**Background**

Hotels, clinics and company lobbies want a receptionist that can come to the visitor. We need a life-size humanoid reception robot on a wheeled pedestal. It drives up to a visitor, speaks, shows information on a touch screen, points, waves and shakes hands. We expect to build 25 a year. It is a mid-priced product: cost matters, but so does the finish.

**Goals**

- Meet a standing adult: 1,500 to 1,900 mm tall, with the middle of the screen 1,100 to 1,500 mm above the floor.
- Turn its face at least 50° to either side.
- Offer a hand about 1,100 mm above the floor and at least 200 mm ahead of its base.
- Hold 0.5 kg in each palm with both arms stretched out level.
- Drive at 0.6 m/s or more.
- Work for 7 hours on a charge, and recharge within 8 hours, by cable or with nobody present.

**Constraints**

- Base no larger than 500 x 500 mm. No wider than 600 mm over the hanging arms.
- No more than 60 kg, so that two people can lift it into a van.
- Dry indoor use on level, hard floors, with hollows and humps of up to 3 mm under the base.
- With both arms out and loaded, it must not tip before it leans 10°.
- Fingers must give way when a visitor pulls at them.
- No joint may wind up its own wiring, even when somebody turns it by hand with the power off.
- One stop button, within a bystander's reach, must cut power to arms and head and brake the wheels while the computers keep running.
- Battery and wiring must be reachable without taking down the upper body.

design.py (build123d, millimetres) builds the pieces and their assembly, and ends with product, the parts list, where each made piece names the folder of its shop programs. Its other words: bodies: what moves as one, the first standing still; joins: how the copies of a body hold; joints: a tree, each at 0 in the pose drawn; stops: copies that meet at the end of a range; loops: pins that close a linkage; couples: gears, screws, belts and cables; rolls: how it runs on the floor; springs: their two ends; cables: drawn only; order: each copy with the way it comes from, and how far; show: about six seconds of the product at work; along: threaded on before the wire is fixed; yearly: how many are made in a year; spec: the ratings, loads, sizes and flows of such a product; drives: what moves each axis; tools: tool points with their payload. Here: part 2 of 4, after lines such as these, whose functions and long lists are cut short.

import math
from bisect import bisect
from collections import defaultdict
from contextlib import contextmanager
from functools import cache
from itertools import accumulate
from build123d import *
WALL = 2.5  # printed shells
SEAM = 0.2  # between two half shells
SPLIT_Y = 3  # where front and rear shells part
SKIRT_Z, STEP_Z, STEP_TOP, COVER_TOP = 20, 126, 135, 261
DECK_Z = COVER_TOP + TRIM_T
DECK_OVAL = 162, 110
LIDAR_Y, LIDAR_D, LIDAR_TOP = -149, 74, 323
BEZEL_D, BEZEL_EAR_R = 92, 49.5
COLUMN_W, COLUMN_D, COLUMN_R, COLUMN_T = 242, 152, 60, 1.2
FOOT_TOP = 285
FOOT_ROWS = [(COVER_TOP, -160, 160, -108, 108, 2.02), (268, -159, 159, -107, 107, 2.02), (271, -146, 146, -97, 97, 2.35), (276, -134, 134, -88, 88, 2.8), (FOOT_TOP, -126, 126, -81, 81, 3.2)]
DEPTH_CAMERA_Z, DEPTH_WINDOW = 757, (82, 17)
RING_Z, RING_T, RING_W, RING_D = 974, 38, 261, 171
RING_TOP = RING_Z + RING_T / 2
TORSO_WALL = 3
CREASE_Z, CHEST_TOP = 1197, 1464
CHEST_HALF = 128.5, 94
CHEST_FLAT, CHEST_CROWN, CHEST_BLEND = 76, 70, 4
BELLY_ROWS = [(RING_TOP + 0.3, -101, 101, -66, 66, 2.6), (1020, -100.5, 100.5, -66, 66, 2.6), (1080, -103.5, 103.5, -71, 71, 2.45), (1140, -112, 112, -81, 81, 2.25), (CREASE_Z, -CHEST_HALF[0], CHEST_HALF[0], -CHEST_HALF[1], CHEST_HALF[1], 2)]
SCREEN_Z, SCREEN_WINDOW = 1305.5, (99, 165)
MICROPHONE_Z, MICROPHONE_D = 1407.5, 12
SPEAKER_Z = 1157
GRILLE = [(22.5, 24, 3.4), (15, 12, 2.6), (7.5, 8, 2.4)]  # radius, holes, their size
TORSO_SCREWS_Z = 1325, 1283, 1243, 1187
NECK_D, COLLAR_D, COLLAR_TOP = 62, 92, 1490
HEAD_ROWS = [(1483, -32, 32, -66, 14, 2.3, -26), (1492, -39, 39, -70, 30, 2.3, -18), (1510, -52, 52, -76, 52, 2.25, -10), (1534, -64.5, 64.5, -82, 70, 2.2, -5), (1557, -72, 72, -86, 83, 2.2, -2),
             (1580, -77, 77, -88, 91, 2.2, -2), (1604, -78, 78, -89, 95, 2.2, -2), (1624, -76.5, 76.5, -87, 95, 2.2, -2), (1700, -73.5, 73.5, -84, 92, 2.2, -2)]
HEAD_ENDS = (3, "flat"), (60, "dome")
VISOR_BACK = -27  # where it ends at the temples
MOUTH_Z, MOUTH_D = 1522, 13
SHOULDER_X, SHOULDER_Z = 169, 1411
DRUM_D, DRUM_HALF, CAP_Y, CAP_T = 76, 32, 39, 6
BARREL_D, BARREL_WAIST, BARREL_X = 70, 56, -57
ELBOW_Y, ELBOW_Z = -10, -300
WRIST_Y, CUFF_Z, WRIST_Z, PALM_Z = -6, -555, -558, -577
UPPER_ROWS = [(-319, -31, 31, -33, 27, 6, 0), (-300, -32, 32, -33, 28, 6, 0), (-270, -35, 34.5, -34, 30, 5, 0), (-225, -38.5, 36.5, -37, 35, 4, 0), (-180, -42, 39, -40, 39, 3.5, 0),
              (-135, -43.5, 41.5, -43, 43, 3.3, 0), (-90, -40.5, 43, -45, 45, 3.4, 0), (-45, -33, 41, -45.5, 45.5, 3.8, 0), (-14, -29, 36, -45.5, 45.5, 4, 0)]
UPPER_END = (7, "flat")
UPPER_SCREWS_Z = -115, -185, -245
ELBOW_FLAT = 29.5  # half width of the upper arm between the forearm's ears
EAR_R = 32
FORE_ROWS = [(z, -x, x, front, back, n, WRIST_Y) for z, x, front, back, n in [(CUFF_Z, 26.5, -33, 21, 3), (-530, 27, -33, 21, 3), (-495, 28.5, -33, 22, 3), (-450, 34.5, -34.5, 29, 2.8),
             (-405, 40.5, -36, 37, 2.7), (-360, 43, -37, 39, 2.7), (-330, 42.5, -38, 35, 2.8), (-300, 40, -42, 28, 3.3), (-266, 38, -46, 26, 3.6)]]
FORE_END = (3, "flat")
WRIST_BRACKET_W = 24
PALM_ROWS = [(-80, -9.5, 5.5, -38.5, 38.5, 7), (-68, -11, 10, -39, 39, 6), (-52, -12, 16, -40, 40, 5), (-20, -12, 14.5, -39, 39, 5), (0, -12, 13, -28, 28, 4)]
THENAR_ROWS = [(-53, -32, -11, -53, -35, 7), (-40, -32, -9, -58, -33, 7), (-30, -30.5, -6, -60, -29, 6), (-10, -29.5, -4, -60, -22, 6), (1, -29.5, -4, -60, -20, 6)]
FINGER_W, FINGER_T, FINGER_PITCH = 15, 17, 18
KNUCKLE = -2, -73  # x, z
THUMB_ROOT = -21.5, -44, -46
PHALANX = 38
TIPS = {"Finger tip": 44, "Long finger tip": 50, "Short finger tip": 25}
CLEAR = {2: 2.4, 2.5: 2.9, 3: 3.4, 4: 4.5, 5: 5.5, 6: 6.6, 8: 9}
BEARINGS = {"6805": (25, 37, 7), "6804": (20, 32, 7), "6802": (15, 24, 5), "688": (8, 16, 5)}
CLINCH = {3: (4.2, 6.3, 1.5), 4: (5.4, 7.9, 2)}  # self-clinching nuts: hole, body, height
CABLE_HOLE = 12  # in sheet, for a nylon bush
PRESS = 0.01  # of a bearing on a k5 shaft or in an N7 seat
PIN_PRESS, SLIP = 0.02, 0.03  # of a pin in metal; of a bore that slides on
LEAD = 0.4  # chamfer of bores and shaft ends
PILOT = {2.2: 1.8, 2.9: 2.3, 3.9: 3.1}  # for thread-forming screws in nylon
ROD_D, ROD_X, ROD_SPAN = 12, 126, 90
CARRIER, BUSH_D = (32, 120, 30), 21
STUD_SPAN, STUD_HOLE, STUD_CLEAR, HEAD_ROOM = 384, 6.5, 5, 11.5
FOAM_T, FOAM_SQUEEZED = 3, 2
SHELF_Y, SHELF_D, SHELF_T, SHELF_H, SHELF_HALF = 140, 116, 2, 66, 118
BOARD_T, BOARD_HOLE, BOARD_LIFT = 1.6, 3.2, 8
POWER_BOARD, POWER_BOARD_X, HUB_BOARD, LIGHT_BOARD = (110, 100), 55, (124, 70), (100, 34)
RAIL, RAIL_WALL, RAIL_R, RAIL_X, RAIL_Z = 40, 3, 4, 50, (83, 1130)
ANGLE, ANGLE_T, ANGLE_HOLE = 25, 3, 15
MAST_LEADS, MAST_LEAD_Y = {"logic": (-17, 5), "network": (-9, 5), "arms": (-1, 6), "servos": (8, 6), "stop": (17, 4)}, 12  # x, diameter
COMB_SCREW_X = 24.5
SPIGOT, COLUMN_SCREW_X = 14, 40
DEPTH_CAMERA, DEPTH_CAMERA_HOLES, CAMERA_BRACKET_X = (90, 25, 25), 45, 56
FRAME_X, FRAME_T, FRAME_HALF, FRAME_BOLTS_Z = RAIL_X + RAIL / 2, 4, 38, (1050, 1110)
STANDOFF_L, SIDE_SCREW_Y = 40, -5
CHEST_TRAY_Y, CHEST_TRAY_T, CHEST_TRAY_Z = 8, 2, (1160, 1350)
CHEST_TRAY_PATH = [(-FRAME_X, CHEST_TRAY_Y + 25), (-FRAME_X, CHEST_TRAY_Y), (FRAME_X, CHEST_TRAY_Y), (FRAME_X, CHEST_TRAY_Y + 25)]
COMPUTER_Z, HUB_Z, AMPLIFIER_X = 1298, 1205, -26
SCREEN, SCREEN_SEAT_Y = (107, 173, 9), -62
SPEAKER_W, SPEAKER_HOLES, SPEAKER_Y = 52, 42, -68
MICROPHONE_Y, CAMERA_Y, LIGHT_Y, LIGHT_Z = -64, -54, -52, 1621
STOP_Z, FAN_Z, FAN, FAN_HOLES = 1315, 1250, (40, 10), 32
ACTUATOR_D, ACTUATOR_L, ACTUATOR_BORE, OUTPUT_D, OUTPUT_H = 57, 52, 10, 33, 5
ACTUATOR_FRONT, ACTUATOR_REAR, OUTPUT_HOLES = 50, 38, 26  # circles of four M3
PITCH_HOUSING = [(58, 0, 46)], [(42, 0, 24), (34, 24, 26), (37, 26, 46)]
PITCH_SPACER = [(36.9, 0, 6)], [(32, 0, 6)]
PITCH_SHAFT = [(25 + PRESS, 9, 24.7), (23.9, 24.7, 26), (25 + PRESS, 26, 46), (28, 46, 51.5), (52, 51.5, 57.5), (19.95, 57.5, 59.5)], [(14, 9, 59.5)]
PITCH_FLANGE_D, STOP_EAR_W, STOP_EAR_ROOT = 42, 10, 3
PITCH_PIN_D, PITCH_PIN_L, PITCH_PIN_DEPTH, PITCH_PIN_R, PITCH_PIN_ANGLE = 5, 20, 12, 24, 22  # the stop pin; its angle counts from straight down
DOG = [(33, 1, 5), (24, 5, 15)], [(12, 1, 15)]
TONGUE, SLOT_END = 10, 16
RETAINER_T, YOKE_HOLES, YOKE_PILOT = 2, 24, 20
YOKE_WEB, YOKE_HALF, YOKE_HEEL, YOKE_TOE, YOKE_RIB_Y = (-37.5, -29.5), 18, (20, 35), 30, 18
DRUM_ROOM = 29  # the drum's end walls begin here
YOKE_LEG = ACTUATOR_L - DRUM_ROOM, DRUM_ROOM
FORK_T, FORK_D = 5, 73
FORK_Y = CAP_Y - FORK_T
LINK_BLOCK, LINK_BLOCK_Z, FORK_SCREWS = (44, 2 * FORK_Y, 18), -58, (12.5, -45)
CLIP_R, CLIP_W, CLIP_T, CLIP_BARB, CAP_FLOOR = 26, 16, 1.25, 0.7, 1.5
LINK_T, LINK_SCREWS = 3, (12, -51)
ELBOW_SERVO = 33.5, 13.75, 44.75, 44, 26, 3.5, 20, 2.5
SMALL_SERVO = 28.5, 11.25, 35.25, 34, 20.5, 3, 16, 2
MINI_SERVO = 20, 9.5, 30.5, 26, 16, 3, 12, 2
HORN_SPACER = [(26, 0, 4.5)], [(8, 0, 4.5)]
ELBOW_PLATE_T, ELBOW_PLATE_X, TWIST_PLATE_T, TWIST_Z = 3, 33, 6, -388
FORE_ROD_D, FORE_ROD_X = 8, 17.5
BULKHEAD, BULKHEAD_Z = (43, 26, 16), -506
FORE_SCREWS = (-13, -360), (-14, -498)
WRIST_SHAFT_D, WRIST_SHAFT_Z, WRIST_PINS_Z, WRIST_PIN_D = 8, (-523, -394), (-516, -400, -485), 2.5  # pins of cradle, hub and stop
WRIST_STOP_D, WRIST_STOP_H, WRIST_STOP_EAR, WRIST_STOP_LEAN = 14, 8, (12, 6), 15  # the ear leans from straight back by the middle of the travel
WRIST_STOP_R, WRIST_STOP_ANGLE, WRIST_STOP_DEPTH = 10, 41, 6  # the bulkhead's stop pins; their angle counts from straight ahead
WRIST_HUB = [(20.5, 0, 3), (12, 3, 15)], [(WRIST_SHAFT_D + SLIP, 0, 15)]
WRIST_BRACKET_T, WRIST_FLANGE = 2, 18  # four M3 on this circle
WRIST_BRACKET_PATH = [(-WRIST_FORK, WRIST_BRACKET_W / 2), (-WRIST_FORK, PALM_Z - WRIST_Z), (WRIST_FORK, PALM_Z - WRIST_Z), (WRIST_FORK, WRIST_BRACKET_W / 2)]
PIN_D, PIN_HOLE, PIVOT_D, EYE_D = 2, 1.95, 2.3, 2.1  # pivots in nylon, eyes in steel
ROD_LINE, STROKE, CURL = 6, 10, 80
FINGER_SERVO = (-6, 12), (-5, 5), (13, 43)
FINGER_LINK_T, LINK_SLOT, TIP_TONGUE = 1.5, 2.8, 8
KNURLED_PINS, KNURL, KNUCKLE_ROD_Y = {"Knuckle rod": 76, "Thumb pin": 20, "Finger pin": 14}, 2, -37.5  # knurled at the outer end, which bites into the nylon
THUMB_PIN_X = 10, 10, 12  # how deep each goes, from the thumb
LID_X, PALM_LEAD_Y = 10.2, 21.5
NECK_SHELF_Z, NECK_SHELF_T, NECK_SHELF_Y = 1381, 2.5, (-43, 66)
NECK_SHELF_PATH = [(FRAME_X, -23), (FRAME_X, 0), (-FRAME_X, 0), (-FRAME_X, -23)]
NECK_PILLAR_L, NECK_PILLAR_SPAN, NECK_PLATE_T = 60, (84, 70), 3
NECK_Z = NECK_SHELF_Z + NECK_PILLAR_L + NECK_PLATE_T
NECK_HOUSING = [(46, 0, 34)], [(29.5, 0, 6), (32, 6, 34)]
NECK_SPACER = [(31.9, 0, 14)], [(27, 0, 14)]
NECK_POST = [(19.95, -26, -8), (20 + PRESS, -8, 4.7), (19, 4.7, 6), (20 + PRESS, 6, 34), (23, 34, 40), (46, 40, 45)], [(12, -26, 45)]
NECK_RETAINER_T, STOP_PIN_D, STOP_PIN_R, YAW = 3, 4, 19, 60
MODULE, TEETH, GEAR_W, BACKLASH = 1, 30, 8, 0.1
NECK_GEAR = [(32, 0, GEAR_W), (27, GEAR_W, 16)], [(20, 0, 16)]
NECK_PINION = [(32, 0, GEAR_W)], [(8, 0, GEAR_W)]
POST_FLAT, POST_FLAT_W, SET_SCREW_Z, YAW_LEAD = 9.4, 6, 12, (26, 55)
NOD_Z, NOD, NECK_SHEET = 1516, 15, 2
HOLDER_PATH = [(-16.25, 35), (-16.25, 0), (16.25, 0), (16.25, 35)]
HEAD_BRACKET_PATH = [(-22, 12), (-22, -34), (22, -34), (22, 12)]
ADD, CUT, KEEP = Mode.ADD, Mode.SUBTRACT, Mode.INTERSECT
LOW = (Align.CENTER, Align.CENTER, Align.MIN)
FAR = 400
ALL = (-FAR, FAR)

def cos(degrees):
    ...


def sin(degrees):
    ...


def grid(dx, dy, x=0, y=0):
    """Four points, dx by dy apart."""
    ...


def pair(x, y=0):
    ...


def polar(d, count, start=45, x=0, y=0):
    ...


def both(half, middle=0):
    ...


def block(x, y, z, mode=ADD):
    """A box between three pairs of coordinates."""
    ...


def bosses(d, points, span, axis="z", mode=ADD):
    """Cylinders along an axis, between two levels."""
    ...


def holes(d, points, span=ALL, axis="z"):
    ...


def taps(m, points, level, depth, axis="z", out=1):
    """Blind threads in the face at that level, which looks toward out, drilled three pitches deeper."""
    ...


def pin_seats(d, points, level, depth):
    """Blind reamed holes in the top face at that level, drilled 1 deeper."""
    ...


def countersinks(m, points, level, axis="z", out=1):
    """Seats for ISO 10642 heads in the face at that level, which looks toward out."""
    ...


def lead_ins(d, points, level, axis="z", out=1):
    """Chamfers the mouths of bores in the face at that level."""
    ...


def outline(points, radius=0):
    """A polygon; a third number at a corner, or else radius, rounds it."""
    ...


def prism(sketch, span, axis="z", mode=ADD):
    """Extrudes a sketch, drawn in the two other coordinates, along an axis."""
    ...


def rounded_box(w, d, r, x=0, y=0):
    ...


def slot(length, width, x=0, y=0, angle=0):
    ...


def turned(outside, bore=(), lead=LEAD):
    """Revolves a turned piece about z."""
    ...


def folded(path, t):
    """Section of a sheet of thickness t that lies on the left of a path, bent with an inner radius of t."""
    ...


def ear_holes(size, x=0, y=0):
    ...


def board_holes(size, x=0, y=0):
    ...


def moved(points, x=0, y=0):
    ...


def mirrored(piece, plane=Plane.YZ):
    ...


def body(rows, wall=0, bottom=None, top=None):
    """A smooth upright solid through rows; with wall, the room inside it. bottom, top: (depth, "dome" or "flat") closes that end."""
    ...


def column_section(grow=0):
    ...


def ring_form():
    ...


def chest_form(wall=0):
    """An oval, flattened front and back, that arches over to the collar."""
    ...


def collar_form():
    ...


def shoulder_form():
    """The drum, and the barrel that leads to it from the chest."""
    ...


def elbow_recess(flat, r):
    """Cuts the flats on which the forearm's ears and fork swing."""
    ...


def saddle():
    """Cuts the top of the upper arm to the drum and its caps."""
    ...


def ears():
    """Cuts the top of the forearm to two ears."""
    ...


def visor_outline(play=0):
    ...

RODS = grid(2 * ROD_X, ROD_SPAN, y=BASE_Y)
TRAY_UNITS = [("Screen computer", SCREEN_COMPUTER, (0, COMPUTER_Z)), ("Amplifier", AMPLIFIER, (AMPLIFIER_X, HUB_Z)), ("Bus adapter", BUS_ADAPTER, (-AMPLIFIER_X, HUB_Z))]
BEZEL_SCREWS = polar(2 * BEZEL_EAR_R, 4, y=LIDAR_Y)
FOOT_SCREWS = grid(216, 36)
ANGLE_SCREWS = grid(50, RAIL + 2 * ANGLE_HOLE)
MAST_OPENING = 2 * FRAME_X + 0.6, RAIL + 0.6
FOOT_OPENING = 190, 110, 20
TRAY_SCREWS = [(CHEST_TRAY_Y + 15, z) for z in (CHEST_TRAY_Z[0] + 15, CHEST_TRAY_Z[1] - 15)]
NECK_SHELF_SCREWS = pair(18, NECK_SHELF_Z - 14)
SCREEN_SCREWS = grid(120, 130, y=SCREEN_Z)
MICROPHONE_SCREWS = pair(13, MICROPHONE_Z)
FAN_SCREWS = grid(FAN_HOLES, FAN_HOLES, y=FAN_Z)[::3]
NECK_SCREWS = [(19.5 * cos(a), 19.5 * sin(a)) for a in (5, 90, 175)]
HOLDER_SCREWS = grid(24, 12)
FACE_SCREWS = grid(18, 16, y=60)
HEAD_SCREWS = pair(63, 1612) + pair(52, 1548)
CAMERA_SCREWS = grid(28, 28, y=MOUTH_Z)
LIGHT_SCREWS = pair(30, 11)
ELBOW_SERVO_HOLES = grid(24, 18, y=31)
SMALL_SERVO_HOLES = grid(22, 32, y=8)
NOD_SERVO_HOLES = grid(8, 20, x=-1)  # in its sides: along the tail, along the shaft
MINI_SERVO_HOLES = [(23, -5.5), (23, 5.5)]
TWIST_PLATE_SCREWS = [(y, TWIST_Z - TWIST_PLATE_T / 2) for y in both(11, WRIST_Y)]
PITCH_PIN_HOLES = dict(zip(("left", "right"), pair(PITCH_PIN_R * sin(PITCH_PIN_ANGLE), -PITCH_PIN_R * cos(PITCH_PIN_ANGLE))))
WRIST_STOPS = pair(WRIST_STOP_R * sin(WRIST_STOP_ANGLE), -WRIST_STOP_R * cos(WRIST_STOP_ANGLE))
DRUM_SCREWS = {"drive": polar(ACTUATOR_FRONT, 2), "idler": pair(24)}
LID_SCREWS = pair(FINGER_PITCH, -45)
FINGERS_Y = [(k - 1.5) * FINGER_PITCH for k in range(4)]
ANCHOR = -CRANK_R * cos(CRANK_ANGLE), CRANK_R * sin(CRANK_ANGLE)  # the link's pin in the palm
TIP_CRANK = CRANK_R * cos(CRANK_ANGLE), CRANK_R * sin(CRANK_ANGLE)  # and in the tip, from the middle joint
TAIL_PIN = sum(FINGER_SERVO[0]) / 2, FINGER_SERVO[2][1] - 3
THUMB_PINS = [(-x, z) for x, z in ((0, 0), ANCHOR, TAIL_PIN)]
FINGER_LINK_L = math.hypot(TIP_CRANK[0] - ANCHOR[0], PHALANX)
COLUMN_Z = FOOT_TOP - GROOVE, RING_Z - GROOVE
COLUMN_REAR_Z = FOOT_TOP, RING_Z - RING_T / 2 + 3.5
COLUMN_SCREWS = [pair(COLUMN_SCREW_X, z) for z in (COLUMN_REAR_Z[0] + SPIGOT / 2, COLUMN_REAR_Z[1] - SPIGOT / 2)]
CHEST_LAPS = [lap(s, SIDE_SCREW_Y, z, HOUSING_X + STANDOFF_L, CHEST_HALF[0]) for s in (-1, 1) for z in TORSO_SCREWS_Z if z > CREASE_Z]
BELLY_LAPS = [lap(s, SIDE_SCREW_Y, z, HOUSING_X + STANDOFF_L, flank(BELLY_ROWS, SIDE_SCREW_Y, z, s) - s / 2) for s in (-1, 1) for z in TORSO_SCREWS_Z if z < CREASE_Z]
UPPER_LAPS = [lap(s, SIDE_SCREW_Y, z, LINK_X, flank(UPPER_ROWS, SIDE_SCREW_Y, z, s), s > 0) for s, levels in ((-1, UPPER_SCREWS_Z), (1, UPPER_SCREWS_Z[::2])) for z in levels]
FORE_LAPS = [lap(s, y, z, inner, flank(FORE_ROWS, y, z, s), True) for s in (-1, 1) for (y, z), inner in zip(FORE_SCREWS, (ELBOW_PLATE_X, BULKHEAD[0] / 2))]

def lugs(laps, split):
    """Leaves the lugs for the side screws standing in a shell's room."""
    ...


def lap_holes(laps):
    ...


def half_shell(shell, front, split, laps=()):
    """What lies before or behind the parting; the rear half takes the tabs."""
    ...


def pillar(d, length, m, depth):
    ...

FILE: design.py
def make_mast_angle():
    with BuildPart() as angle:
        prism(outline([(0, 0), (ANGLE, 0), (ANGLE, ANGLE_T), (ANGLE_T, ANGLE_T), (ANGLE_T, ANGLE), (0, ANGLE)]), both(FRAME_X), "x")
        holes(CLEAR[5], pair(RAIL_X, ANGLE_HOLE), axis="y")
        holes(CLEAR[3], pair(COMB_SCREW_X, ANGLE_HOLE), axis="y")
        holes(CLEAR[4], moved(ANGLE_SCREWS[1::2], y=-RAIL / 2))
    return angle.part


def make_cable_comb():
    """The mast's leads snap into it, and hang from it instead of their plugs."""
    with BuildPart() as comb:
        block(both(RAIL_X - RAIL / 2 - 1), (MAST_LEAD_Y - 5, RAIL / 2), both(5))
        for x, d in MAST_LEADS.values():
            holes(d, [(x, MAST_LEAD_Y)])
            block(both(d / 2 - 0.6, x), (0, MAST_LEAD_Y), ALL, CUT)
        holes(PILOT[2.9], pair(COMB_SCREW_X), axis="y")
    return comb.part


def column_band(outer, inner):
    with BuildSketch() as band:
        add(column_section(outer))
        add(column_section(inner), mode=CUT)
    return band.sketch


def column_seat(groove, spigot, wall, screws):
    """The front shell stands in a groove; the rear shell is screwed to a spigot, and comes off by itself."""
    inside = COLUMN_D / 2 - COLUMN_T
    with BuildSketch() as front:
        add(column_band(0.3, -COLUMN_T - 0.3))
        with Locations((0, 0.3)):
            Rectangle(FAR, FAR, align=(Align.CENTER, Align.MIN), mode=CUT)
    prism(front.sketch, groove, mode=CUT)
    prism(column_band(-COLUMN_T - 0.3, -wall), spigot)
    bosses(9, screws, (inside - 9, inside), "y")
    holes(PILOT[2.9], screws, (0, FAR), "y")


def make_column_foot():
    with BuildPart() as foot:
        add(body(FOOT_ROWS))
        with BuildSketch() as hollow:  # under the flare
            Ellipse(DECK_OVAL[0] - 16, DECK_OVAL[1] - 12)
            add(column_section(-4), mode=CUT)
            with Locations(*FOOT_SCREWS):
                Circle(14, mode=CUT)
        prism(hollow.sketch, (COVER_TOP, COVER_TOP + 6), mode=CUT)
        prism(column_section(-6), (COVER_TOP + 4, FOOT_TOP + 1), mode=CUT)
        prism(rounded_box(*FOOT_OPENING), ALL, mode=CUT)
        column_seat((COLUMN_Z[0], FOOT_TOP + 1), (FOOT_TOP - 1, FOOT_TOP + SPIGOT), 6, COLUMN_SCREWS[0])
        holes(BEZEL_D + 2, [(0, LIDAR_Y)], (DECK_Z - 0.5, FAR))
        holes(11, BEZEL_SCREWS[:2], (DECK_Z - 0.5, FAR))
        holes(CLEAR[4], FOOT_SCREWS)
        holes(HEAD_ROOM, RODS, (COVER_TOP, COVER_TOP + 4))
    return foot.part


def column_shell(span):
    prism(column_band(0, -COLUMN_T), span)
    block(ALL, (-SEAM / 2, FAR), span, CUT)


def make_column_front():
    with BuildPart() as shell:
        column_shell(COLUMN_Z)
        prism(slot(*DEPTH_WINDOW, y=DEPTH_CAMERA_Z), ALL, "y", CUT)
    return shell.part


def make_column_rear():
    with BuildPart() as shell:
        column_shell(COLUMN_REAR_Z)
        holes(CLEAR[3], COLUMN_SCREWS[0] + COLUMN_SCREWS[1], axis="y")
    return shell.part


def make_camera_bracket():
    seat, back = -COLUMN_D / 2 + COLUMN_T + 0.5 + DEPTH_CAMERA[1], -RAIL / 2
    with BuildPart() as bracket:
        block(both(FRAME_X - 4), (back - 4, back), both(12))
        block(both(34), (seat, back), both(12))
        block(both(30), (seat + 4, back), ALL, CUT)
        holes(CLEAR[3], pair(DEPTH_CAMERA_HOLES / 2), axis="y")
        holes(12, [(0, 0)], axis="y")
        holes(CLEAR[3], pair(CAMERA_BRACKET_X), axis="y")
    return bracket.part


def make_waist_ring():
    with BuildPart() as ring:
        add(ring_form())
        prism(column_section(-5), (RING_Z - RING_T, RING_TOP - 4), mode=CUT)
        bosses(10, ANGLE_SCREWS, (RING_TOP - 14, RING_TOP - 1))
        prism(column_section(2), (RING_Z - RING_T, COLUMN_REAR_Z[1] + 0.5), mode=CUT)
        column_seat((RING_Z - RING_T, COLUMN_Z[1] + 0.5), (COLUMN_REAR_Z[1] - SPIGOT, COLUMN_REAR_Z[1] + 1), 5, COLUMN_SCREWS[1])
        prism(rounded_box(*MAST_OPENING, 2), (RING_Z, RING_TOP), mode=CUT)
        holes(PILOT[3.9], ANGLE_SCREWS, (RING_Z, RING_TOP))
    return ring.part


# ---------------------------------------------------------------- chest frame
def make_chest_plate():
    low, top = FRAME_BOLTS_Z[0] - 20, SHOULDER_Z + 35
    side = [(RAIL / 2, low, 4), (RAIL / 2, RAIL_Z[1], 20), (FRAME_HALF, CHEST_TRAY_Z[0], 20), (FRAME_HALF, top, 24)]
    with BuildPart() as plate:
        prism(outline(side + [(-y, z, r) for y, z, r in side[::-1]]), (0, FRAME_T), "x")
        holes(OUTPUT_D + 3, [(0, SHOULDER_Z)], axis="x")
        holes(CLEAR[3], polar(ACTUATOR_FRONT, 4, y=SHOULDER_Z), axis="x")
        holes(CLEAR[6], [(0, z) for z in FRAME_BOLTS_Z], axis="x")
        holes(CLEAR[4], TRAY_SCREWS + NECK_SHELF_SCREWS, axis="x")
        holes(3, [(SIDE_SCREW_Y, z) for z in TORSO_SCREWS_Z], axis="x")
        holes(22, [(-18, (a + b) / 2) for a, b in zip(TORSO_SCREWS_Z, TORSO_SCREWS_Z[1:])], axis="x")
    return plate.part


def make_chest_tray():
    with BuildPart() as tray:
        prism(folded(CHEST_TRAY_PATH, CHEST_TRAY_T), CHEST_TRAY_Z)
        holes(CLINCH[4][0], TRAY_SCREWS, axis="x")
        holes(CLINCH[3][0], board_holes(HUB_BOARD, y=HUB_Z) + [p for _, size, at in TRAY_UNITS for p in ear_holes(size, *at)], axis="y")
    return tray.part


def make_screen_frame():
    with BuildPart() as frame:
        prism(rounded_box(SCREEN[0] + 25, SCREEN[1] - 4, 6), (0, 2))
        prism(rounded_box(SCREEN[0] - 20, SCREEN[1] - 24, 6), ALL, mode=CUT)
        holes(CLEAR[3], moved(SCREEN_SCREWS, y=-SCREEN_Z))
    return frame.part


def make_screen_foam():
    with BuildPart() as foam:
        prism(rounded_box(SCREEN[0] - 4, SCREEN[1] - 6, 2), (0, FOAM_T))
        prism(rounded_box(SCREEN[0] - 20, SCREEN[1] - 24, 6), ALL, mode=CUT)
    return foam.part


# ---------------------------------------------------------------- torso shells
# The printer's box is shorter than the torso: chest and belly are glued along the crease
def glue_flange(span):
    with BuildSketch() as flange:
        Rectangle(FAR, FAR)
        Ellipse(CHEST_HALF[0] - 10, CHEST_HALF[1] - 12, mode=CUT)
    prism(flange.sketch, span, mode=CUT)


@cache
def chest_shell():
    inside = CHEST_FLAT - TORSO_WALL
    with BuildPart() as room:  # bosses and ribs
        add(chest_form(TORSO_WALL))
        bosses(NECK_D - 2 * WALL, [(0, 0)], (CHEST_TOP - 30, COLLAR_TOP + 1))
        glue_flange((CREASE_Z - 1, CREASE_Z + 3))
        lugs(CHEST_LAPS, SPLIT_Y)
        holes(8, SCREEN_SCREWS, (-FAR, SCREEN_SEAT_Y), "y")
        holes(6, MICROPHONE_SCREWS, (-FAR, MICROPHONE_Y), "y")
        holes(7, FAN_SCREWS, (inside - 5, FAR), "y")
        for side in (-1, 1):  # the screen lies between four ribs
            block((side * (SCREEN[0] / 2 + 0.2), side * (SCREEN[0] / 2 + 2.2)), (-FAR, -inside + 4), both(55, SCREEN_Z), CUT)
            block(both(30), (-FAR, -inside + 4), both(1, SCREEN_Z + side * (SCREEN[1] / 2 + 1.2)), CUT)
    with BuildPart() as chest:
        add(chest_form())
        add(collar_form())
        add(room.part, mode=CUT)
        holes(BARREL_D + 4, [(0, SHOULDER_Z)], axis="x")
        block(both(SCREEN_WINDOW[0] / 2), (-FAR, -inside + 1), both(SCREEN_WINDOW[1] / 2, SCREEN_Z), CUT)
        holes(MICROPHONE_D, [(0, MICROPHONE_Z)], (-FAR, 0), "y")
        holes(PILOT[2.9], SCREEN_SCREWS, (-inside + 1, 0), "y")
        holes(PILOT[2.2], MICROPHONE_SCREWS, (MICROPHONE_Y - 6, 0), "y")
        holes(PILOT[2.9], FAN_SCREWS, (0, inside + 1.5), "y")
        holes(22.3, [(0, STOP_Z)], (0, FAR), "y")  # 22 mm stop button
        for k in range(-2, 3):  # fan outlet
            prism(slot(34 - 6 * abs(k), 3, y=FAN_Z + 5.5 * k), (0, FAR), "y", CUT)
        lap_holes(CHEST_LAPS)
    return chest.part


def make_chest_front():
    return half_shell(chest_shell(), True, SPLIT_Y, CHEST_LAPS)


def make_chest_rear():
    return half_shell(chest_shell(), False, SPLIT_Y, CHEST_LAPS)


@cache
def belly_shell():
    screws = grid(SPEAKER_HOLES, SPEAKER_HOLES, y=SPEAKER_Z)
    with BuildPart() as baffle:
        bosses(SPEAKER_W + 1, [(0, SPEAKER_Z)], (-FAR, SPEAKER_Y), "y")
        bosses(8, screws, (-FAR, SPEAKER_Y), "y")
        holes(SPEAKER_W - 3, [(0, SPEAKER_Z)], axis="y")
    with BuildPart() as room:
        add(body(BELLY_ROWS, TORSO_WALL))
        glue_flange((CREASE_Z - 3, CREASE_Z + 2))
        lugs(BELLY_LAPS, SPLIT_Y)
        add(baffle.part, mode=CUT)
    with BuildPart() as belly:
        add(body(BELLY_ROWS))
        add(room.part, mode=CUT)
        for r, count, d in GRILLE:
            holes(d, polar(2 * r, count, 0, y=SPEAKER_Z), (-FAR, 0), "y")
        holes(PILOT[2.9], screws, (SPEAKER_Y - 9, 0), "y")
        lap_holes(BELLY_LAPS)
    return belly.part


def make_belly_front():
    return half_shell(belly_shell(), True, SPLIT_Y, BELLY_LAPS)


def make_belly_rear():
    return half_shell(belly_shell(), False, SPLIT_Y, BELLY_LAPS)


# ---------------------------------------------------------------- neck
def make_neck_shelf():
    with BuildPart() as shelf:
        prism(folded(NECK_SHELF_PATH, NECK_SHELF_T), NECK_SHELF_Y, "y")
        holes(CLINCH[4][0], moved(NECK_SHELF_SCREWS, y=-NECK_SHELF_Z), axis="x")
        holes(CLEAR[4], grid(*NECK_PILLAR_SPAN))
        holes(CLEAR[2.5], moved(SMALL_SERVO_HOLES, y=MODULE * TEETH))
        holes(26, [(0, 0)])
        holes(CABLE_HOLE, [YAW_LEAD])
    return shelf.part


def make_neck_plate():
    with BuildPart() as plate:
        prism(rounded_box(NECK_PILLAR_SPAN[0] + 14, NECK_PILLAR_SPAN[1] + 14, 7), (-NECK_PLATE_T, 0))
        holes(29, [(0, 0)])
        holes(CLEAR[4], grid(*NECK_PILLAR_SPAN))
        holes(CLEAR[3], NECK_SCREWS)
        countersinks(3, NECK_SCREWS, -NECK_PLATE_T, out=-1)
    return plate.part


def make_neck_housing():
    with BuildPart() as housing:
        turned(*NECK_HOUSING)
        holes(CLEAR[3], NECK_SCREWS)
    return housing.part


def make_neck_spacer():
    with BuildPart() as spacer:
        turned(*NECK_SPACER)
    return spacer.part


def make_neck_retainer():
    """Holds the bearings down; the stop pin runs in its notch, 4 degrees past the yaw each way."""
    notch = YAW + 4 + math.degrees(math.asin(STOP_PIN_D / 2 / STOP_PIN_R))
    with BuildPart() as retainer:
        with BuildSketch():
            Circle(NECK_HOUSING[0][0][0] / 2 + 1)
            add(outline([(0, 0), *((60 * sin(a), -60 * cos(a)) for a in (-notch, 0, notch))]), mode=CUT)
            Circle(STOP_PIN_R - 2.5)
            Circle(14, mode=CUT)
        extrude(amount=NECK_RETAINER_T)
        holes(3, NECK_SCREWS)
    return retainer.part


def make_neck_post():
    low = NECK_POST[0][0][1]
    with BuildPart() as post:
        turned(*NECK_POST)
        block(ALL, (-FAR, -POST_FLAT), both(POST_FLAT_W / 2, low + SET_SCREW_Z), CUT)
        holes(3, HOLDER_SCREWS, (NECK_POST[0][-1][1], FAR))
        holes(STOP_PIN_D - PIN_PRESS, [(0, -STOP_PIN_R)])
    return post.part


def cut_teeth():
    """Involute gaps, 20 degrees, with a tooth on +x."""
    pitch_r = MODULE * TEETH / 2
    base_r, root_r = pitch_r * cos(20), pitch_r - 1.25 * MODULE
    involute = lambda r: math.degrees(math.sqrt(r * r / base_r**2 - 1) - math.acos(base_r / r))
    half_gap = lambda r: 90 / TEETH + math.degrees(BACKLASH / 2 / pitch_r) + involute(max(r, base_r)) - involute(pitch_r)
    flanks = [[(r * cos(half_gap(r)), k * r * sin(half_gap(r))) for r in (root_r, base_r + 0.1, pitch_r + 0.2 * MODULE, pitch_r + 1.1 * MODULE)] for k in (1, -1)]
    with BuildSketch() as gap:
        with BuildLine():
            for points in flanks:
                Line(*points[:2])
                ThreePointArc(*points[1:])
            Line(flanks[0][0], flanks[1][0])
            Line(flanks[0][-1], flanks[1][-1])
        make_face()
    with BuildSketch() as gaps:
        with PolarLocations(0, TEETH, 180 / TEETH):
            add(gap.sketch)
    prism(gaps.sketch, (0, GEAR_W), mode=CUT)


def make_neck_gear():
    with BuildPart() as gear:
        turned(*NECK_GEAR)
        cut_teeth()
        holes(3, [(0, SET_SCREW_Z)], (-FAR, 0), "y")
    return gear.part


def make_neck_pinion():
    with BuildPart() as pinion:
        turned(*NECK_PINION)
        cut_teeth()
        holes(CLEAR[2], polar(SMALL_SERVO[6], 4))
    return pinion.part


def make_servo_holder():
    above = NOD_Z - NECK_Z - NECK_POST[0][-1][2]
    with BuildPart() as holder:
        prism(folded(HOLDER_PATH, NECK_SHEET), both(SMALL_SERVO[3] / 2), "x")
        holes(CABLE_HOLE, [(0, 0)])
        holes(CLEAR[3], HOLDER_SCREWS)
        holes(CLEAR[2.5], [(x, above + z) for z, x in NOD_SERVO_HOLES], axis="y")
    return holder.part


def make_head_bracket():
    with BuildPart() as bracket:
        prism(folded(HEAD_BRACKET_PATH, NECK_SHEET), (-12, 76))
        prism(outline([(-40, 12), (-22, 12), (-12, -12, 8), (12, -12, 10), (12, 10, 8), (-20, 76), (-40, 76)]), ALL, "x", KEEP)
        holes(CLEAR[2], polar(SMALL_SERVO[6], 4), axis="x")
        holes(CLEAR[3], FACE_SCREWS, axis="y")
    return bracket.part


# ---------------------------------------------------------------- head
@cache
def head_shell():
    face_screws, light_screws, seat = moved(FACE_SCREWS, y=NOD_Z), moved(LIGHT_SCREWS, y=LIGHT_Z), HEAD_BRACKET_PATH[1][1]
    with BuildPart() as room:  # bosses
        add(body(HEAD_ROWS, WALL, *HEAD_ENDS))
        holes(8, face_screws, (-FAR, seat), "y")
        block(both(9), (-FAR, seat - 2), both(1, NOD_Z + FACE_SCREWS[0][1]), CUT)
        block(both(9), (-FAR, seat - 2), both(1, NOD_Z + FACE_SCREWS[1][1]), CUT)
        holes(7, light_screws, (-FAR, LIGHT_Y - BOARD_T), "y")
        holes(5.5, CAMERA_SCREWS, (-FAR, CAMERA_Y), "y")
        holes(11, HEAD_SCREWS, (SPLIT_Y, FAR), "y")
        for x, z in HEAD_SCREWS:
            block((x - math.copysign(6, x), math.copysign(FAR, x)), (SPLIT_Y - 11, SPLIT_Y + 4), both(6, z), CUT)
    with BuildPart() as head:
        add(body(HEAD_ROWS, 0, *HEAD_ENDS))
        add(room.part, mode=CUT)
        prism(slot(NECK_D + 33, NECK_D + 5, angle=90), (CHEST_TOP, NOD_Z), mode=CUT)  # the collar's room when the head nods
        holes(MOUTH_D, [(0, MOUTH_Z)], (-FAR, 0), "y")
        holes(PILOT[2.9], face_screws, (seat - 10, 0), "y")
        holes(PILOT[2.9], light_screws, (LIGHT_Y - 11, 0), "y")
        holes(PILOT[2.2], CAMERA_SCREWS, (CAMERA_Y - 6, 0), "y")
        holes(PILOT[2.9], HEAD_SCREWS, (SPLIT_Y - 10, SPLIT_Y), "y")
        holes(CLEAR[3], HEAD_SCREWS, (SPLIT_Y, FAR), "y")
        holes(6.6, HEAD_SCREWS, (SPLIT_Y + 4, FAR), "y")
    return head.part


def make_face_shell():
    with BuildPart() as face:
        add(half_shell(head_shell(), True, SPLIT_Y + SEAM / 2))
        prism(visor_outline(), (-FAR, VISOR_BACK), "y", CUT)
    return face.part


def make_head_rear():
    return half_shell(head_shell(), False, SPLIT_Y - SEAM / 2)


def make_visor():
    with BuildPart() as visor:
        add(body(HEAD_ROWS, 0, *HEAD_ENDS))
        add(body(HEAD_ROWS, WALL, *HEAD_ENDS), mode=CUT)
        prism(visor_outline(0.1), (-FAR, VISOR_BACK - 0.1), "y", KEEP)
    return visor.part


# ---------------------------------------------------------------- shoulder mechanism
def make_pitch_housing():
    """One piece for both shoulders: the stop pin goes into the hole that lies in front."""
    with BuildPart() as housing:
        turned(*PITCH_HOUSING)
        holes(CLEAR[3], polar(ACTUATOR_FRONT, 4))
        pin_seats(PITCH_PIN_D - PIN_PRESS, PITCH_PIN_HOLES.values(), PITCH_HOUSING[0][0][2], PITCH_PIN_DEPTH)
    return housing.part


def make_pitch_spacer():
    with BuildPart() as spacer:
        turned(*PITCH_SPACER)
    return spacer.part


def make_pitch_retainer():
    with BuildPart() as retainer:
        Cylinder(PITCH_HOUSING[0][0][0] / 2, RETAINER_T, align=LOW)
        holes(33, [(0, 0)])
        holes(CLEAR[3], polar(ACTUATOR_FRONT, 4))
        holes(CLEAR[PITCH_PIN_D], PITCH_PIN_HOLES.values())
    return retainer.part


def pitch_flange():
    """Its ear meets the stop pin just past overhead, and behind the back past the swing of an arm that falls without power."""
    with BuildSketch() as flange:
        Circle(PITCH_FLANGE_D / 2)
        Rectangle(STOP_EAR_W, PITCH_SHAFT[0][-2][0] / 2 + 1, align=(Align.CENTER, Align.MIN))
        fillet(flange.vertices().group_by(Axis.Y)[-2], STOP_EAR_ROOT)
    return flange.sketch


def make_pitch_shaft():
    """The slot takes the dog's tongue; the arm's leads run through actuator, dog and shaft."""
    with BuildPart() as shaft:
        turned(*PITCH_SHAFT)
        prism(pitch_flange(), ALL, mode=KEEP)
        block(both(TONGUE / 2), ALL, (0, SLOT_END), CUT)
        block(both(TONGUE / 2), (-FAR, 0), (PITCH_SHAFT[0][-2][1] - 0.5, FAR), CUT)  # the leads' way out
        holes(4, grid(YOKE_HOLES, YOKE_HOLES), (PITCH_SHAFT[0][-2][1], FAR))
    return shaft.part


def make_drive_dog():
    with BuildPart() as dog:
        turned(*DOG)
        for side in (-1, 1):
            block((side * (TONGUE - 0.05) / 2, side * FAR), ALL, (DOG[0][1][1], FAR), CUT)
        holes(CLEAR[3], polar(OUTPUT_HOLES, 4))
    return dog.part


def yoke_leg():
    """Seen along the roll axis: its heel follows the inside of the drum."""
    with BuildSketch() as leg:
        add(outline([(-FAR, -YOKE_HALF), (YOKE_TOE, -YOKE_HALF, 12), (YOKE_TOE, YOKE_HALF, 12), (-FAR, YOKE_HALF)]))
        Circle(YOKE_HEEL[1], mode=KEEP)
    return leg.sketch


def yoke_rib():
    """Fills the corner between web and leg, up to the actuator."""
    with BuildSketch() as rib:
        Rectangle(-YOKE_WEB[1], 2 * YOKE_HALF, align=(Align.MAX, Align.CENTER))
        Circle(ACTUATOR_D / 2 + 0.5, mode=CUT)
    return rib.sketch


def make_yoke():
    bore = BEARINGS["6802"][0]
    with BuildPart() as yoke:
        prism(yoke_leg(), (YOKE_HEEL[0], YOKE_LEG[1]), "y")
        block((YOKE_WEB[1], FAR), (0, YOKE_LEG[0]), ALL, CUT)
        block(YOKE_WEB, (-YOKE_HALF, YOKE_HEEL[0]), both(YOKE_HALF))
        prism(yoke_rib(), (YOKE_RIB_Y, YOKE_LEG[0]), "y")
        bosses(bore + 2.5, [(0, 0)], (YOKE_LEG[1], FORK_Y), "y")
        bosses(bore + PRESS, [(0, 0)], (FORK_Y, CAP_Y), "y")
        chamfer(yoke.edges().group_by(Axis.Y)[-1], LEAD)
        holes(CLEAR[3], polar(ACTUATOR_REAR, 4), axis="y")
        countersinks(3, polar(ACTUATOR_REAR, 4), YOKE_LEG[1], "y")
        holes(3, DRUM_SCREWS["idler"], axis="y")
        holes(YOKE_PILOT, [(0, 0)], YOKE_WEB, "x")  # pilot for the shaft
        lead_ins(YOKE_PILOT, [(0, 0)], YOKE_WEB[0], "x", -1)
        block(YOKE_WEB, both(TONGUE / 2), (-FAR, 0), CUT)  # the leads' way out
        holes(CLEAR[4], grid(YOKE_HOLES, YOKE_HOLES), YOKE_WEB, "x")
        countersinks(4, grid(YOKE_HOLES, YOKE_HOLES), YOKE_WEB[1], "x")
    return yoke.part


# ---------------------------------------------------------------- shoulder covers and fork
@cache
def drum_shell():
    with BuildPart() as drum:
        add(shoulder_form())
        for side in (-1, 1):  # room for the fork plates
            holes(DRUM_D + 2, [(0, 0)], (side * DRUM_HALF, side * FAR), "y")
        holes(DRUM_D - 2 * WALL, [(0, 0)], both(DRUM_ROOM), "y")
        holes(BARREL_D - 2 * WALL, [(0, 0)], (-FAR, YOKE_WEB[0] - 3), "x")
        holes(BARREL_WAIST - 1, [(0, 0)], (-FAR, YOKE_WEB[1]), "x")
        block((-FAR, -20), both(5), both(YOKE_HALF), CUT)
        prism(rounded_box(18, 12, 3, YOKE_WEB[1]), (-FAR, 0), mode=CUT)  # the lead comes out under the arm
    return drum.part


def drum_half(end, side, bore):
    with BuildPart() as half:
        add(half_shell(drum_shell(), side < 0, 0))
        holes(bore, [(0, 0)], axis="y")
        holes(CLEAR[3], DRUM_SCREWS[end], (side * (DRUM_ROOM - 1), side * FAR), "y")
        countersinks(3, DRUM_SCREWS[end], side * DRUM_HALF, "y", side)
    return half.part


def make_drum_drive_half():
    return drum_half("drive", -1, OUTPUT_D + 2)

def make_drum_idler_half():
    return drum_half("idler", 1, BEARINGS["6802"][0] + 5)


def fork_plate():
    """Drawn flat, with y up the arm and its outer face on top."""
    with BuildSketch() as plate:
        Circle(FORK_D / 2)
        add(rounded_box(LINK_BLOCK[0] - 4, -LINK_BLOCK_Z, 3, y=LINK_BLOCK_Z / 2))
        with PolarLocations(CLIP_R - 2.5, 3, 90):  # windows for the cap's clips
            Rectangle(5, CLIP_W + 1, mode=CUT)
    prism(plate.sketch, (0, FORK_T))
    holes(CLEAR[4], pair(*FORK_SCREWS))
    countersinks(4, pair(*FORK_SCREWS), FORK_T)


def make_drive_fork_plate():
    with BuildPart() as plate:
        fork_plate()
        holes(CLEAR[3], polar(OUTPUT_HOLES, 4))
        holes(14, [(0, 0)])
    return plate.part


def make_idler_fork_plate():
    with BuildPart() as plate:
        fork_plate()
        holes(BEARINGS["6802"][1] - PRESS, [(0, 0)])
        lead_ins(BEARINGS["6802"][1] - PRESS, [(0, 0)], FORK_T)
    return plate.part


def make_shoulder_cap():
    floor, arm, hook = CAP_T - CAP_FLOOR, CLIP_R - 0.1, -FORK_T - 0.1
    with BuildPart() as cap:
        Cylinder(DRUM_D / 2, CAP_T, align=LOW)
        fillet(cap.edges().group_by(Axis.Z)[-1], 2)
        holes(FORK_D - 6, [(0, 0)], (0, floor))
        with BuildPart(mode=Mode.PRIVATE) as clip:  # hooks behind the fork plate, with a ramp by which it is prised off
            prism(outline([(arm, floor), (arm - CLIP_T, floor), (arm - CLIP_T, hook - 1.4), (arm - 0.1, hook - 1.4), (arm + CLIP_BARB, hook - 0.4), (arm, hook)]), both(CLIP_W / 2), "y")
        with PolarLocations(0, 3, 90):
            add(clip.part)
    return cap.part


# ---------------------------------------------------------------- arm links
def make_link_block():
    w, length, h = LINK_BLOCK
    with BuildPart() as link:
        block(both(w / 2), both(length / 2), (LINK_BLOCK_Z, LINK_BLOCK_Z + h))
        prism(slot(length - 14, 14, angle=90), ALL, mode=CUT)
        for side in (-1, 1):
            taps(4, pair(*FORK_SCREWS), side * length / 2, 9, "y", side)
            taps(4, pair(*LINK_SCREWS), side * w / 2, 9, "x", side)
    return link.part


def make_link_plate():
    top, low = LINK_BLOCK_Z + LINK_BLOCK[2] - 4, ELBOW_Z + 17
    with BuildPart() as plate:
        prism(outline([(-20, top), (20, top), (ELBOW_Y + 17, low), (ELBOW_Y - 17, low)], 3), (0, LINK_T), "x")
        holes(CLEAR[4], pair(*LINK_SCREWS), axis="x")
        holes(CLEAR[2.5], moved(ELBOW_SERVO_HOLES, ELBOW_Y, ELBOW_Z), axis="x")
        holes(3, [(SIDE_SCREW_Y, z) for z in UPPER_SCREWS_Z], axis="x")
        for a, b in zip((top - 6, *UPPER_SCREWS_Z), UPPER_SCREWS_Z):
            prism(slot(a - b - 28, 16, ELBOW_Y * (a + b - 2 * top) / 2 / (low - top), (a + b) / 2, 90), ALL, "x", CUT)
    return plate.part


def make_horn_spacer():
    with BuildPart() as spacer:
        turned(*HORN_SPACER)
        holes(CLEAR[2.5], polar(ELBOW_SERVO[6], 4))
    return spacer.part


def make_elbow_plate():
    low = TWIST_Z - TWIST_PLATE_T - 2
    with BuildPart() as plate:
        with BuildSketch() as side:
            add(outline([(ELBOW_Y - 15, ELBOW_Z), (WRIST_Y - 16, low, 3), (WRIST_Y + 16, low, 3), (ELBOW_Y + 15, ELBOW_Z)]))
            with Locations((ELBOW_Y, ELBOW_Z)):
                Circle(15)
        prism(side.sketch, (0, ELBOW_PLATE_T), "x")
        holes(CLEAR[2.5], polar(ELBOW_SERVO[6], 4, 45, ELBOW_Y, ELBOW_Z), axis="x")
        holes(CLEAR[3], TWIST_PLATE_SCREWS, axis="x")
        holes(3, FORE_SCREWS[:1], axis="x")
    return plate.part


def make_twist_plate():
    half = ELBOW_PLATE_X - ELBOW_PLATE_T
    with BuildPart() as plate:
        prism(outline([(-half, -22), (half, -22), (half, 10), (16, 24), (-16, 24), (-half, 10)], 2), (0, TWIST_PLATE_T))
        holes(SMALL_SERVO[4] + 1, [(0, WRIST_Y)])
        holes(CLEAR[2.5], moved(SMALL_SERVO_HOLES, y=WRIST_Y))
        holes(CLEAR[3], pair(FORE_ROD_X, WRIST_Y))
        for side in (-1, 1):
            taps(3, moved(TWIST_PLATE_SCREWS, y=TWIST_PLATE_T - TWIST_Z), side * half, 7, "x", side)
    return plate.part


def make_forearm_rod():
    return pillar(FORE_ROD_D, TWIST_Z - TWIST_PLATE_T - BULKHEAD_Z - BULKHEAD[2], 3, 11)


def make_bulkhead():
    w, d, h = BULKHEAD
    _, seat, depth = BEARINGS["688"]
    y, z = FORE_SCREWS[1]
    with BuildPart() as bulkhead:
        prism(rounded_box(w, d, 2), (0, h))
        holes(seat - 3, [(0, 0)])
        holes(seat - PRESS, [(0, 0)], (0, depth))
        lead_ins(seat - PRESS, [(0, 0)], 0, out=-1)
        holes(CLEAR[3], pair(FORE_ROD_X))
        pin_seats(STOP_PIN_D - PIN_PRESS, WRIST_STOPS, h, WRIST_STOP_DEPTH)
        for side in (-1, 1):
            taps(3, [(y - WRIST_Y, z - BULKHEAD_Z)], side * w / 2, 8, "x", side)
    return bulkhead.part


def make_wrist_hub():
    with BuildPart() as hub:
        turned(*WRIST_HUB)
        holes(CLEAR[2], polar(SMALL_SERVO[6], 4))
        holes(WRIST_PIN_D - PIN_PRESS, [(0, TWIST_Z - SMALL_SERVO[5] - WRIST_PINS_Z[1])], axis="y")
    return hub.part


def make_wrist_stop():
    """Its ear meets the bulkhead's pins 4 degrees past the twist's travel; turned over, it serves the right arm."""
    with BuildPart() as stop:
        with BuildSketch() as collar:
            Circle(WRIST_STOP_D / 2)
            with Locations(Rot(0, 0, 90 - WRIST_STOP_LEAN)):
                Rectangle(*WRIST_STOP_EAR, align=(Align.MIN, Align.CENTER))
        prism(collar.sketch, both(WRIST_STOP_H / 2))
        holes(WRIST_SHAFT_D + SLIP, [(0, 0)])
        holes(WRIST_PIN_D - PIN_PRESS, [(0, 0)], (-FAR, 6.5), "y")  # blind, so that the ear stays whole
    return stop.part


def make_wrist_shaft():
    with BuildPart() as shaft:
        bosses(WRIST_SHAFT_D + PRESS / 2, [(0, 0)], WRIST_SHAFT_Z)  # k5
        holes(WRIST_PIN_D, [(0, z) for z in WRIST_PINS_Z], axis="y")
    return shaft.part


def make_wrist_cradle():
    inside, low, roof, top = MINI_SERVO[0] / 2, WRIST_Z + MINI_SERVO_HOLES[0][0] - 4, WRIST_Z + MINI_SERVO[2] + 3, BULKHEAD_Z - 2
    half = [(inside, roof, 5.5), (inside, low), (inside + 3, low), (inside + 3, top, 3)]
    with BuildPart() as cradle:
        prism(outline(half + [(-x, *rest) for x, *rest in half[::-1]]), both(9), "y")
        holes(WRIST_SHAFT_D + SLIP, [(0, 0)], (low, top))
        holes(WRIST_PIN_D - PIN_PRESS, [(0, WRIST_PINS_Z[0])], axis="y")
        holes(CLEAR[2], [(y, WRIST_Z + z) for z, y in MINI_SERVO_HOLES], axis="x")
    return cradle.part


def make_wrist_bracket():
    half, low = WRIST_BRACKET_W / 2, PALM_Z - WRIST_Z
    with BuildPart() as bracket:
        prism(folded(WRIST_BRACKET_PATH, WRIST_BRACKET_T), both(half), "x")
        prism(outline([(-half, low - 1), (half, low - 1), (half, half, half - 1), (-half, half, half - 1)]), ALL, "y", KEEP)
        holes(CLEAR[3], [(0, 0)], axis="y")
        holes(CLEAR[2], pair(MINI_SERVO[6] / 2), axis="y")
        holes(CLEAR[3], polar(WRIST_FLANGE, 4))
    return bracket.part


# ---------------------------------------------------------------- arm shells
@cache
def upper_shell():
    with BuildPart() as room:
        add(body(UPPER_ROWS, WALL, UPPER_END))
        elbow_recess(ELBOW_FLAT - WALL, EAR_R + 3 + WALL)
        lugs(UPPER_LAPS, SPLIT_Y)
    with BuildPart() as shell:
        add(body(UPPER_ROWS, 0, UPPER_END))
        elbow_recess(ELBOW_FLAT, EAR_R + 3)
        add(room.part, mode=CUT)
        saddle()
        holes(HORN_SPACER[0][0][0] + 2, [(ELBOW_Y, ELBOW_Z)], axis="x")
        prism(slot(22, 9, y=15), (ELBOW_Z - 30, ELBOW_Z), mode=CUT)  # the lead's way to the forearm
        lap_holes(UPPER_LAPS)
    return shell.part


@cache
def make_left_upper_arm_front():
    return half_shell(upper_shell(), True, SPLIT_Y, UPPER_LAPS)


@cache
def make_left_upper_arm_rear():
    return half_shell(upper_shell(), False, SPLIT_Y, UPPER_LAPS)


def make_right_upper_arm_front():
    return mirrored(make_left_upper_arm_front())


def make_right_upper_arm_rear():
    return mirrored(make_left_upper_arm_rear())


@cache
def fore_shell():
    with BuildPart() as room:
        add(body(FORE_ROWS, WALL, FORE_END))
        lugs(FORE_LAPS, WRIST_Y + SPLIT_Y)
    with BuildPart() as shell:
        add(body(FORE_ROWS, 0, FORE_END))
        add(room.part, mode=CUT)
        ears()
        holes(46, [(0, WRIST_Y)], (CUFF_Z - 1, CUFF_Z + 6))
        lap_holes(FORE_LAPS)
    return shell.part


def make_forearm_front():
    return half_shell(fore_shell(), True, WRIST_Y + SPLIT_Y, FORE_LAPS)


def make_forearm_rear():
    return half_shell(fore_shell(), False, WRIST_Y + SPLIT_Y, FORE_LAPS)


# ---------------------------------------------------------------- hands
def lid_region(play):
    with BuildPart() as region:
        prism(rounded_box(48 + 2 * play, 48 + 2 * play, 4, y=-32), (LID_X, FAR), "x")
    return region.part


@cache
def make_left_palm():
    (x0, x1), (y0, y1), (z0, z1) = FINGER_SERVO
    kx, kz = KNUCKLE
    tx, ty, tz = THUMB_ROOT
    with BuildPart() as palm:
        add(body(PALM_ROWS, 0, (4, "flat")))
        add(body(THENAR_ROWS, 0, (4, "flat")))
        for y in FINGERS_Y:  # a slot for each finger, and above it a pocket for its servo
            block((kx - 11, FAR), both(FINGER_W / 2 + 0.3, y), (-FAR, kz + z0), CUT)
            block((kx + x0 - 0.2, kx + x1 + 0.2), (y + y0 - 0.2, y + y1 + 0.2), (kz, kz + z1 + 2), CUT)
        block(both(FINGER_W / 2 + 0.3, tx), ALL, (-FAR, tz + z0), CUT)
        block((tx + y0 - 0.2, tx + y1 + 0.2), (ty - x1 - 0.2, ty - x0 + 0.2), (tz, tz + z1 + 0.2), CUT)
        prism(outline([(-20, -6), (20, -6), (32, -20), (32, kz + z1 + 1), (-32, kz + z1 + 1), (-32, -20)]), (kx + x0 - 0.2, LID_X), "x", CUT)  # room for the leads
        prism(slot(26, 5, -12, -35, 40), (-25, -20), mode=CUT)
        add(lid_region(SEAM), mode=CUT)
        holes(PIN_HOLE, moved([(0, 0), ANCHOR, TAIL_PIN], kx, kz), (KNUCKLE_ROD_Y, FAR), "y")
        for point, deep in zip(moved(THUMB_PINS, ty, tz), THUMB_PIN_X):
            holes(PIN_HOLE, [point], (-FAR, tx + deep), "x")
        holes(PILOT[2.2], LID_SCREWS, (LID_X - 8, FAR), "x")
        holes(4, polar(WRIST_FLANGE, 4), (-8, 0))  # M3 inserts
        holes(6, [(0, PALM_LEAD_Y)], (-12, 0))
    return palm.part


def make_right_palm():
    return mirrored(make_left_palm())


def make_palm_lid():
    with BuildPart() as lid:
        add(body(PALM_ROWS, 0, (4, "flat")))
        add(lid_region(0), mode=KEEP)
        holes(2.5, LID_SCREWS, axis="x")
        holes(4.8, LID_SCREWS, (LID_X + 3, FAR), "x")
    return lid.part


def make_phalanx():
    """The first segment of a finger: the servo's pin runs in the forked lever above the knuckle."""
    half, lever = FINGER_T / 2, math.degrees(math.atan2(STROKE / 2, ROD_LINE))
    with BuildPart() as phalanx:
        with BuildSketch() as side:
            add(outline([(-half, -6.5), (-3, -6.5), (0, 0), (half, 3), (half, -PHALANX), (-half, -PHALANX)]))
            Circle(4)
            with Locations((0, -PHALANX)):
                Circle(half)
            with Locations(Rot(0, 0, lever)):
                Rectangle(9.6, 7.4, align=(Align.MIN, Align.CENTER))
            add(slot(10, PIN_D + 0.2, (ROD_LINE + 3.7) * cos(lever), (ROD_LINE + 3.7) * sin(lever), lever), mode=CUT)
        prism(side.sketch, both(FINGER_W / 2), "y")
        prism(rounded_box(FINGER_T + 0.02, FINGER_W + 0.02, 3), ALL, mode=KEEP)
        block(ALL, both(LINK_SLOT / 2), (-11, FAR), CUT)
        block(both(half - 1.2), both(LINK_SLOT / 2), ALL, CUT)
        block(ALL, both(TIP_TONGUE / 2 + 0.3), (-FAR, half + 1 - PHALANX), CUT)
        holes(PIVOT_D, [(0, 0)], axis="y")
        holes(PIN_HOLE, [(0, -PHALANX)], axis="y")
    return phalanx.part


def finger_tip(length):
    half = FINGER_T / 2
    with BuildPart() as tip:
        loft([Plane.XY.offset(-5) * rounded_box(FINGER_T, FINGER_W, 3), Plane.XY.offset(-length) * rounded_box(FINGER_T - 3.5, FINGER_W - 2.5, 5.5, x=-1)])
        fillet(tip.edges().group_by(Axis.Z)[0], 5)
        holes(FINGER_T + 1, [(0, 0)], axis="y")
        block((-FAR, 0), ALL, (-half - 0.5, 0), CUT)
        bosses(FINGER_T, [(0, 0)], both(TIP_TONGUE / 2), "y")
        block(both(half - 1), both(TIP_TONGUE / 2), (-half - 2, 0))
        block(ALL, both(LINK_SLOT / 2), (-2, FAR), CUT)
        holes(PIVOT_D, [(0, 0)], axis="y")
        holes(PIVOT_D, [TIP_CRANK], axis="y")
    return tip.part


def make_finger_tip():
    return finger_tip(TIPS["Finger tip"])


def make_long_finger_tip():
    return finger_tip(TIPS["Long finger tip"])


def make_short_finger_tip():
    return finger_tip(TIPS["Short finger tip"])


def make_finger_link():
    eyes = [(0, 0), (FINGER_LINK_L, 0)]
    with BuildPart() as link:
        block((0, FINGER_LINK_L), both(1.5), (0, FINGER_LINK_T))
        bosses(5, eyes, (0, FINGER_LINK_T))
        holes(EYE_D, eyes[:1])
        holes(PIN_D - PIN_PRESS, eyes[1:])
    return link.part


def knurled_pin(name):
    with BuildPart() as pin:
        Cylinder(PIN_D / 2, KNURLED_PINS[name], align=LOW)
    return pin.part


def make_knuckle_rod():
    return knurled_pin("Knuckle rod")


def make_thumb_pin():
    return knurled_pin("Thumb pin")


def make_finger_pin():
    return knurled_pin("Finger pin")


# ---------------------------------------------------------------- bought parts
CAP_HEADS = {2: (3.8, 1.5), 2.5: (4.5, 2), 3: (5.5, 2.5), 4: (7, 3), 5: (8.5, 4), 6: (10, 5), 8: (13, 6)}  # head, key
BUTTON_HEADS = {2.5: (4.7, 1.5), 3: (5.7, 2), 4: (7.6, 2.5), 5: (9.5, 3), 6: (10.5, 4)}
PAN_HEADS = {2.2: (4.2, 1.8), 2.9: (5.5, 2.4), 3.9: (7.4, 3.2)}  # head, height
NUTS = {4: (7, 5), 5: (8, 6.2), 6: (10, 7), 8: (13, 9.2)}  # across flats, height
HEXAGONS = {3: 5.5, 4: 7}


def hexagon(flats, span, mode=ADD):
    with BuildSketch() as sketch:
        RegularPolygon(flats / 2, 6, major_radius=False)
    prism(sketch.sketch, span, mode=mode)


def make_screw(kind, m, length):
    shank = [(0, -length), (0.38 * m, -length), (m / 2, 0.12 * m - length)]
    with BuildPart() as screw:
        if kind == "Cap":
            (d, key), top = CAP_HEADS[m], m
            side = [*shank, (m / 2, 0), (d / 2, 0), (d / 2, top), (0, top)]
        elif kind == "Button":
            (d, key), top = BUTTON_HEADS[m], 0.55 * m
            side = [*shank, (m / 2, 0), (d / 2, 0), (d / 2, 0.15 * top), (0.42 * d, 0.6 * top), (0.27 * d, top), (0, top)]
        elif kind == "Countersunk":
            key, top = BUTTON_HEADS[m][1], 0
            side = [*shank, (m / 2, -0.62 * m), (1.12 * m, 0), (0, 0)]
        elif kind == "Set":
            key, top = m / 2, 0
            side = [*shank, (m / 2, 0), (0, 0)]
        else:
            (d, top), key = PAN_HEADS[m], 0.6 * m
            side = [(0, -length), (0.1 * m, -length), (m / 2, 0.8 * m - length), (m / 2, 0), (d / 2, 0), (d / 2, 0.6 * top), (0.33 * d, top), (0, top)]
        revolve(Plane.XZ * outline(side), Axis.Z)
        hexagon(key, (top - 0.4 * m, top), CUT)
    return screw.part


def make_nut(m):
    flats, height = NUTS[m]
    with BuildPart() as nut:
        hexagon(flats, (0, height))
        holes(m, [(0, 0)])
    return nut.part


def make_pin(d, length):
    with BuildPart() as pin:
        turned([(d, 0, length)], lead=0.1 * d)
    return pin.part


def make_clinch_nut(m):
    hole, d, height = CLINCH[m]
    with BuildPart() as nut:
        turned([(hole, -0.9, 0), (d, 0, height)], [(m, -0.9, height)], 0)
    return nut.part


def sleeve(bore, d, length):
    with BuildPart() as ring:
        Cylinder(d / 2, length, align=LOW)
        holes(bore, [(0, 0)])
    return ring.part


def make_bearing_ring(size, outer):
    bore, d, width = BEARINGS[size]
    race = bore + 0.32 * (d - bore)
    return sleeve(race + 0.4, d, width) if outer else sleeve(bore, race, width)


def make_ball_bush():
    return sleeve(ROD_D + 0.04, BUSH_D, CARRIER[2])


def make_insert(m, length):
    with BuildPart() as insert:
        bosses(m + 1, [(0, 0)], (-length, 0))
        holes(m, [(0, 0)])
    return insert.part


def make_clinch_standoff():
    return sleeve(3, CLINCH[3][0], SHELF_T + BOARD_LIFT)


def make_circlip(groove, width, lug):
    inner = groove / 2
    with BuildPart() as ring:
        with BuildSketch():
            with Locations((0, 0.2 * width)):
                Circle(inner + 0.8 * width)
            Rectangle(12, inner + lug, align=(Align.CENTER, Align.MAX))
            Circle(inner + lug, mode=KEEP)
            Circle(inner, mode=CUT)
            Rectangle(4, 2 * groove, align=(Align.CENTER, Align.MAX), mode=CUT)
        extrude(amount=1.2)
        holes(2, pair(4, 2.5 - inner - lug))
    return ring.part


def make_standoff(m, length, stud):
    with BuildPart() as standoff:
        hexagon(HEXAGONS[m], (0, length))
        holes(m, [(0, 0)], (length - min(12, length - 2), length))
        bosses(m, [(0, 0)], (-stud, 0)) if stud else holes(m, [(0, 0)], (0, 12))
    return standoff.part


def make_weld_stud():
    with BuildPart() as stud:
        turned([(5.5, 0, 1), (4, 1, 16)], lead=0)
    return stud.part
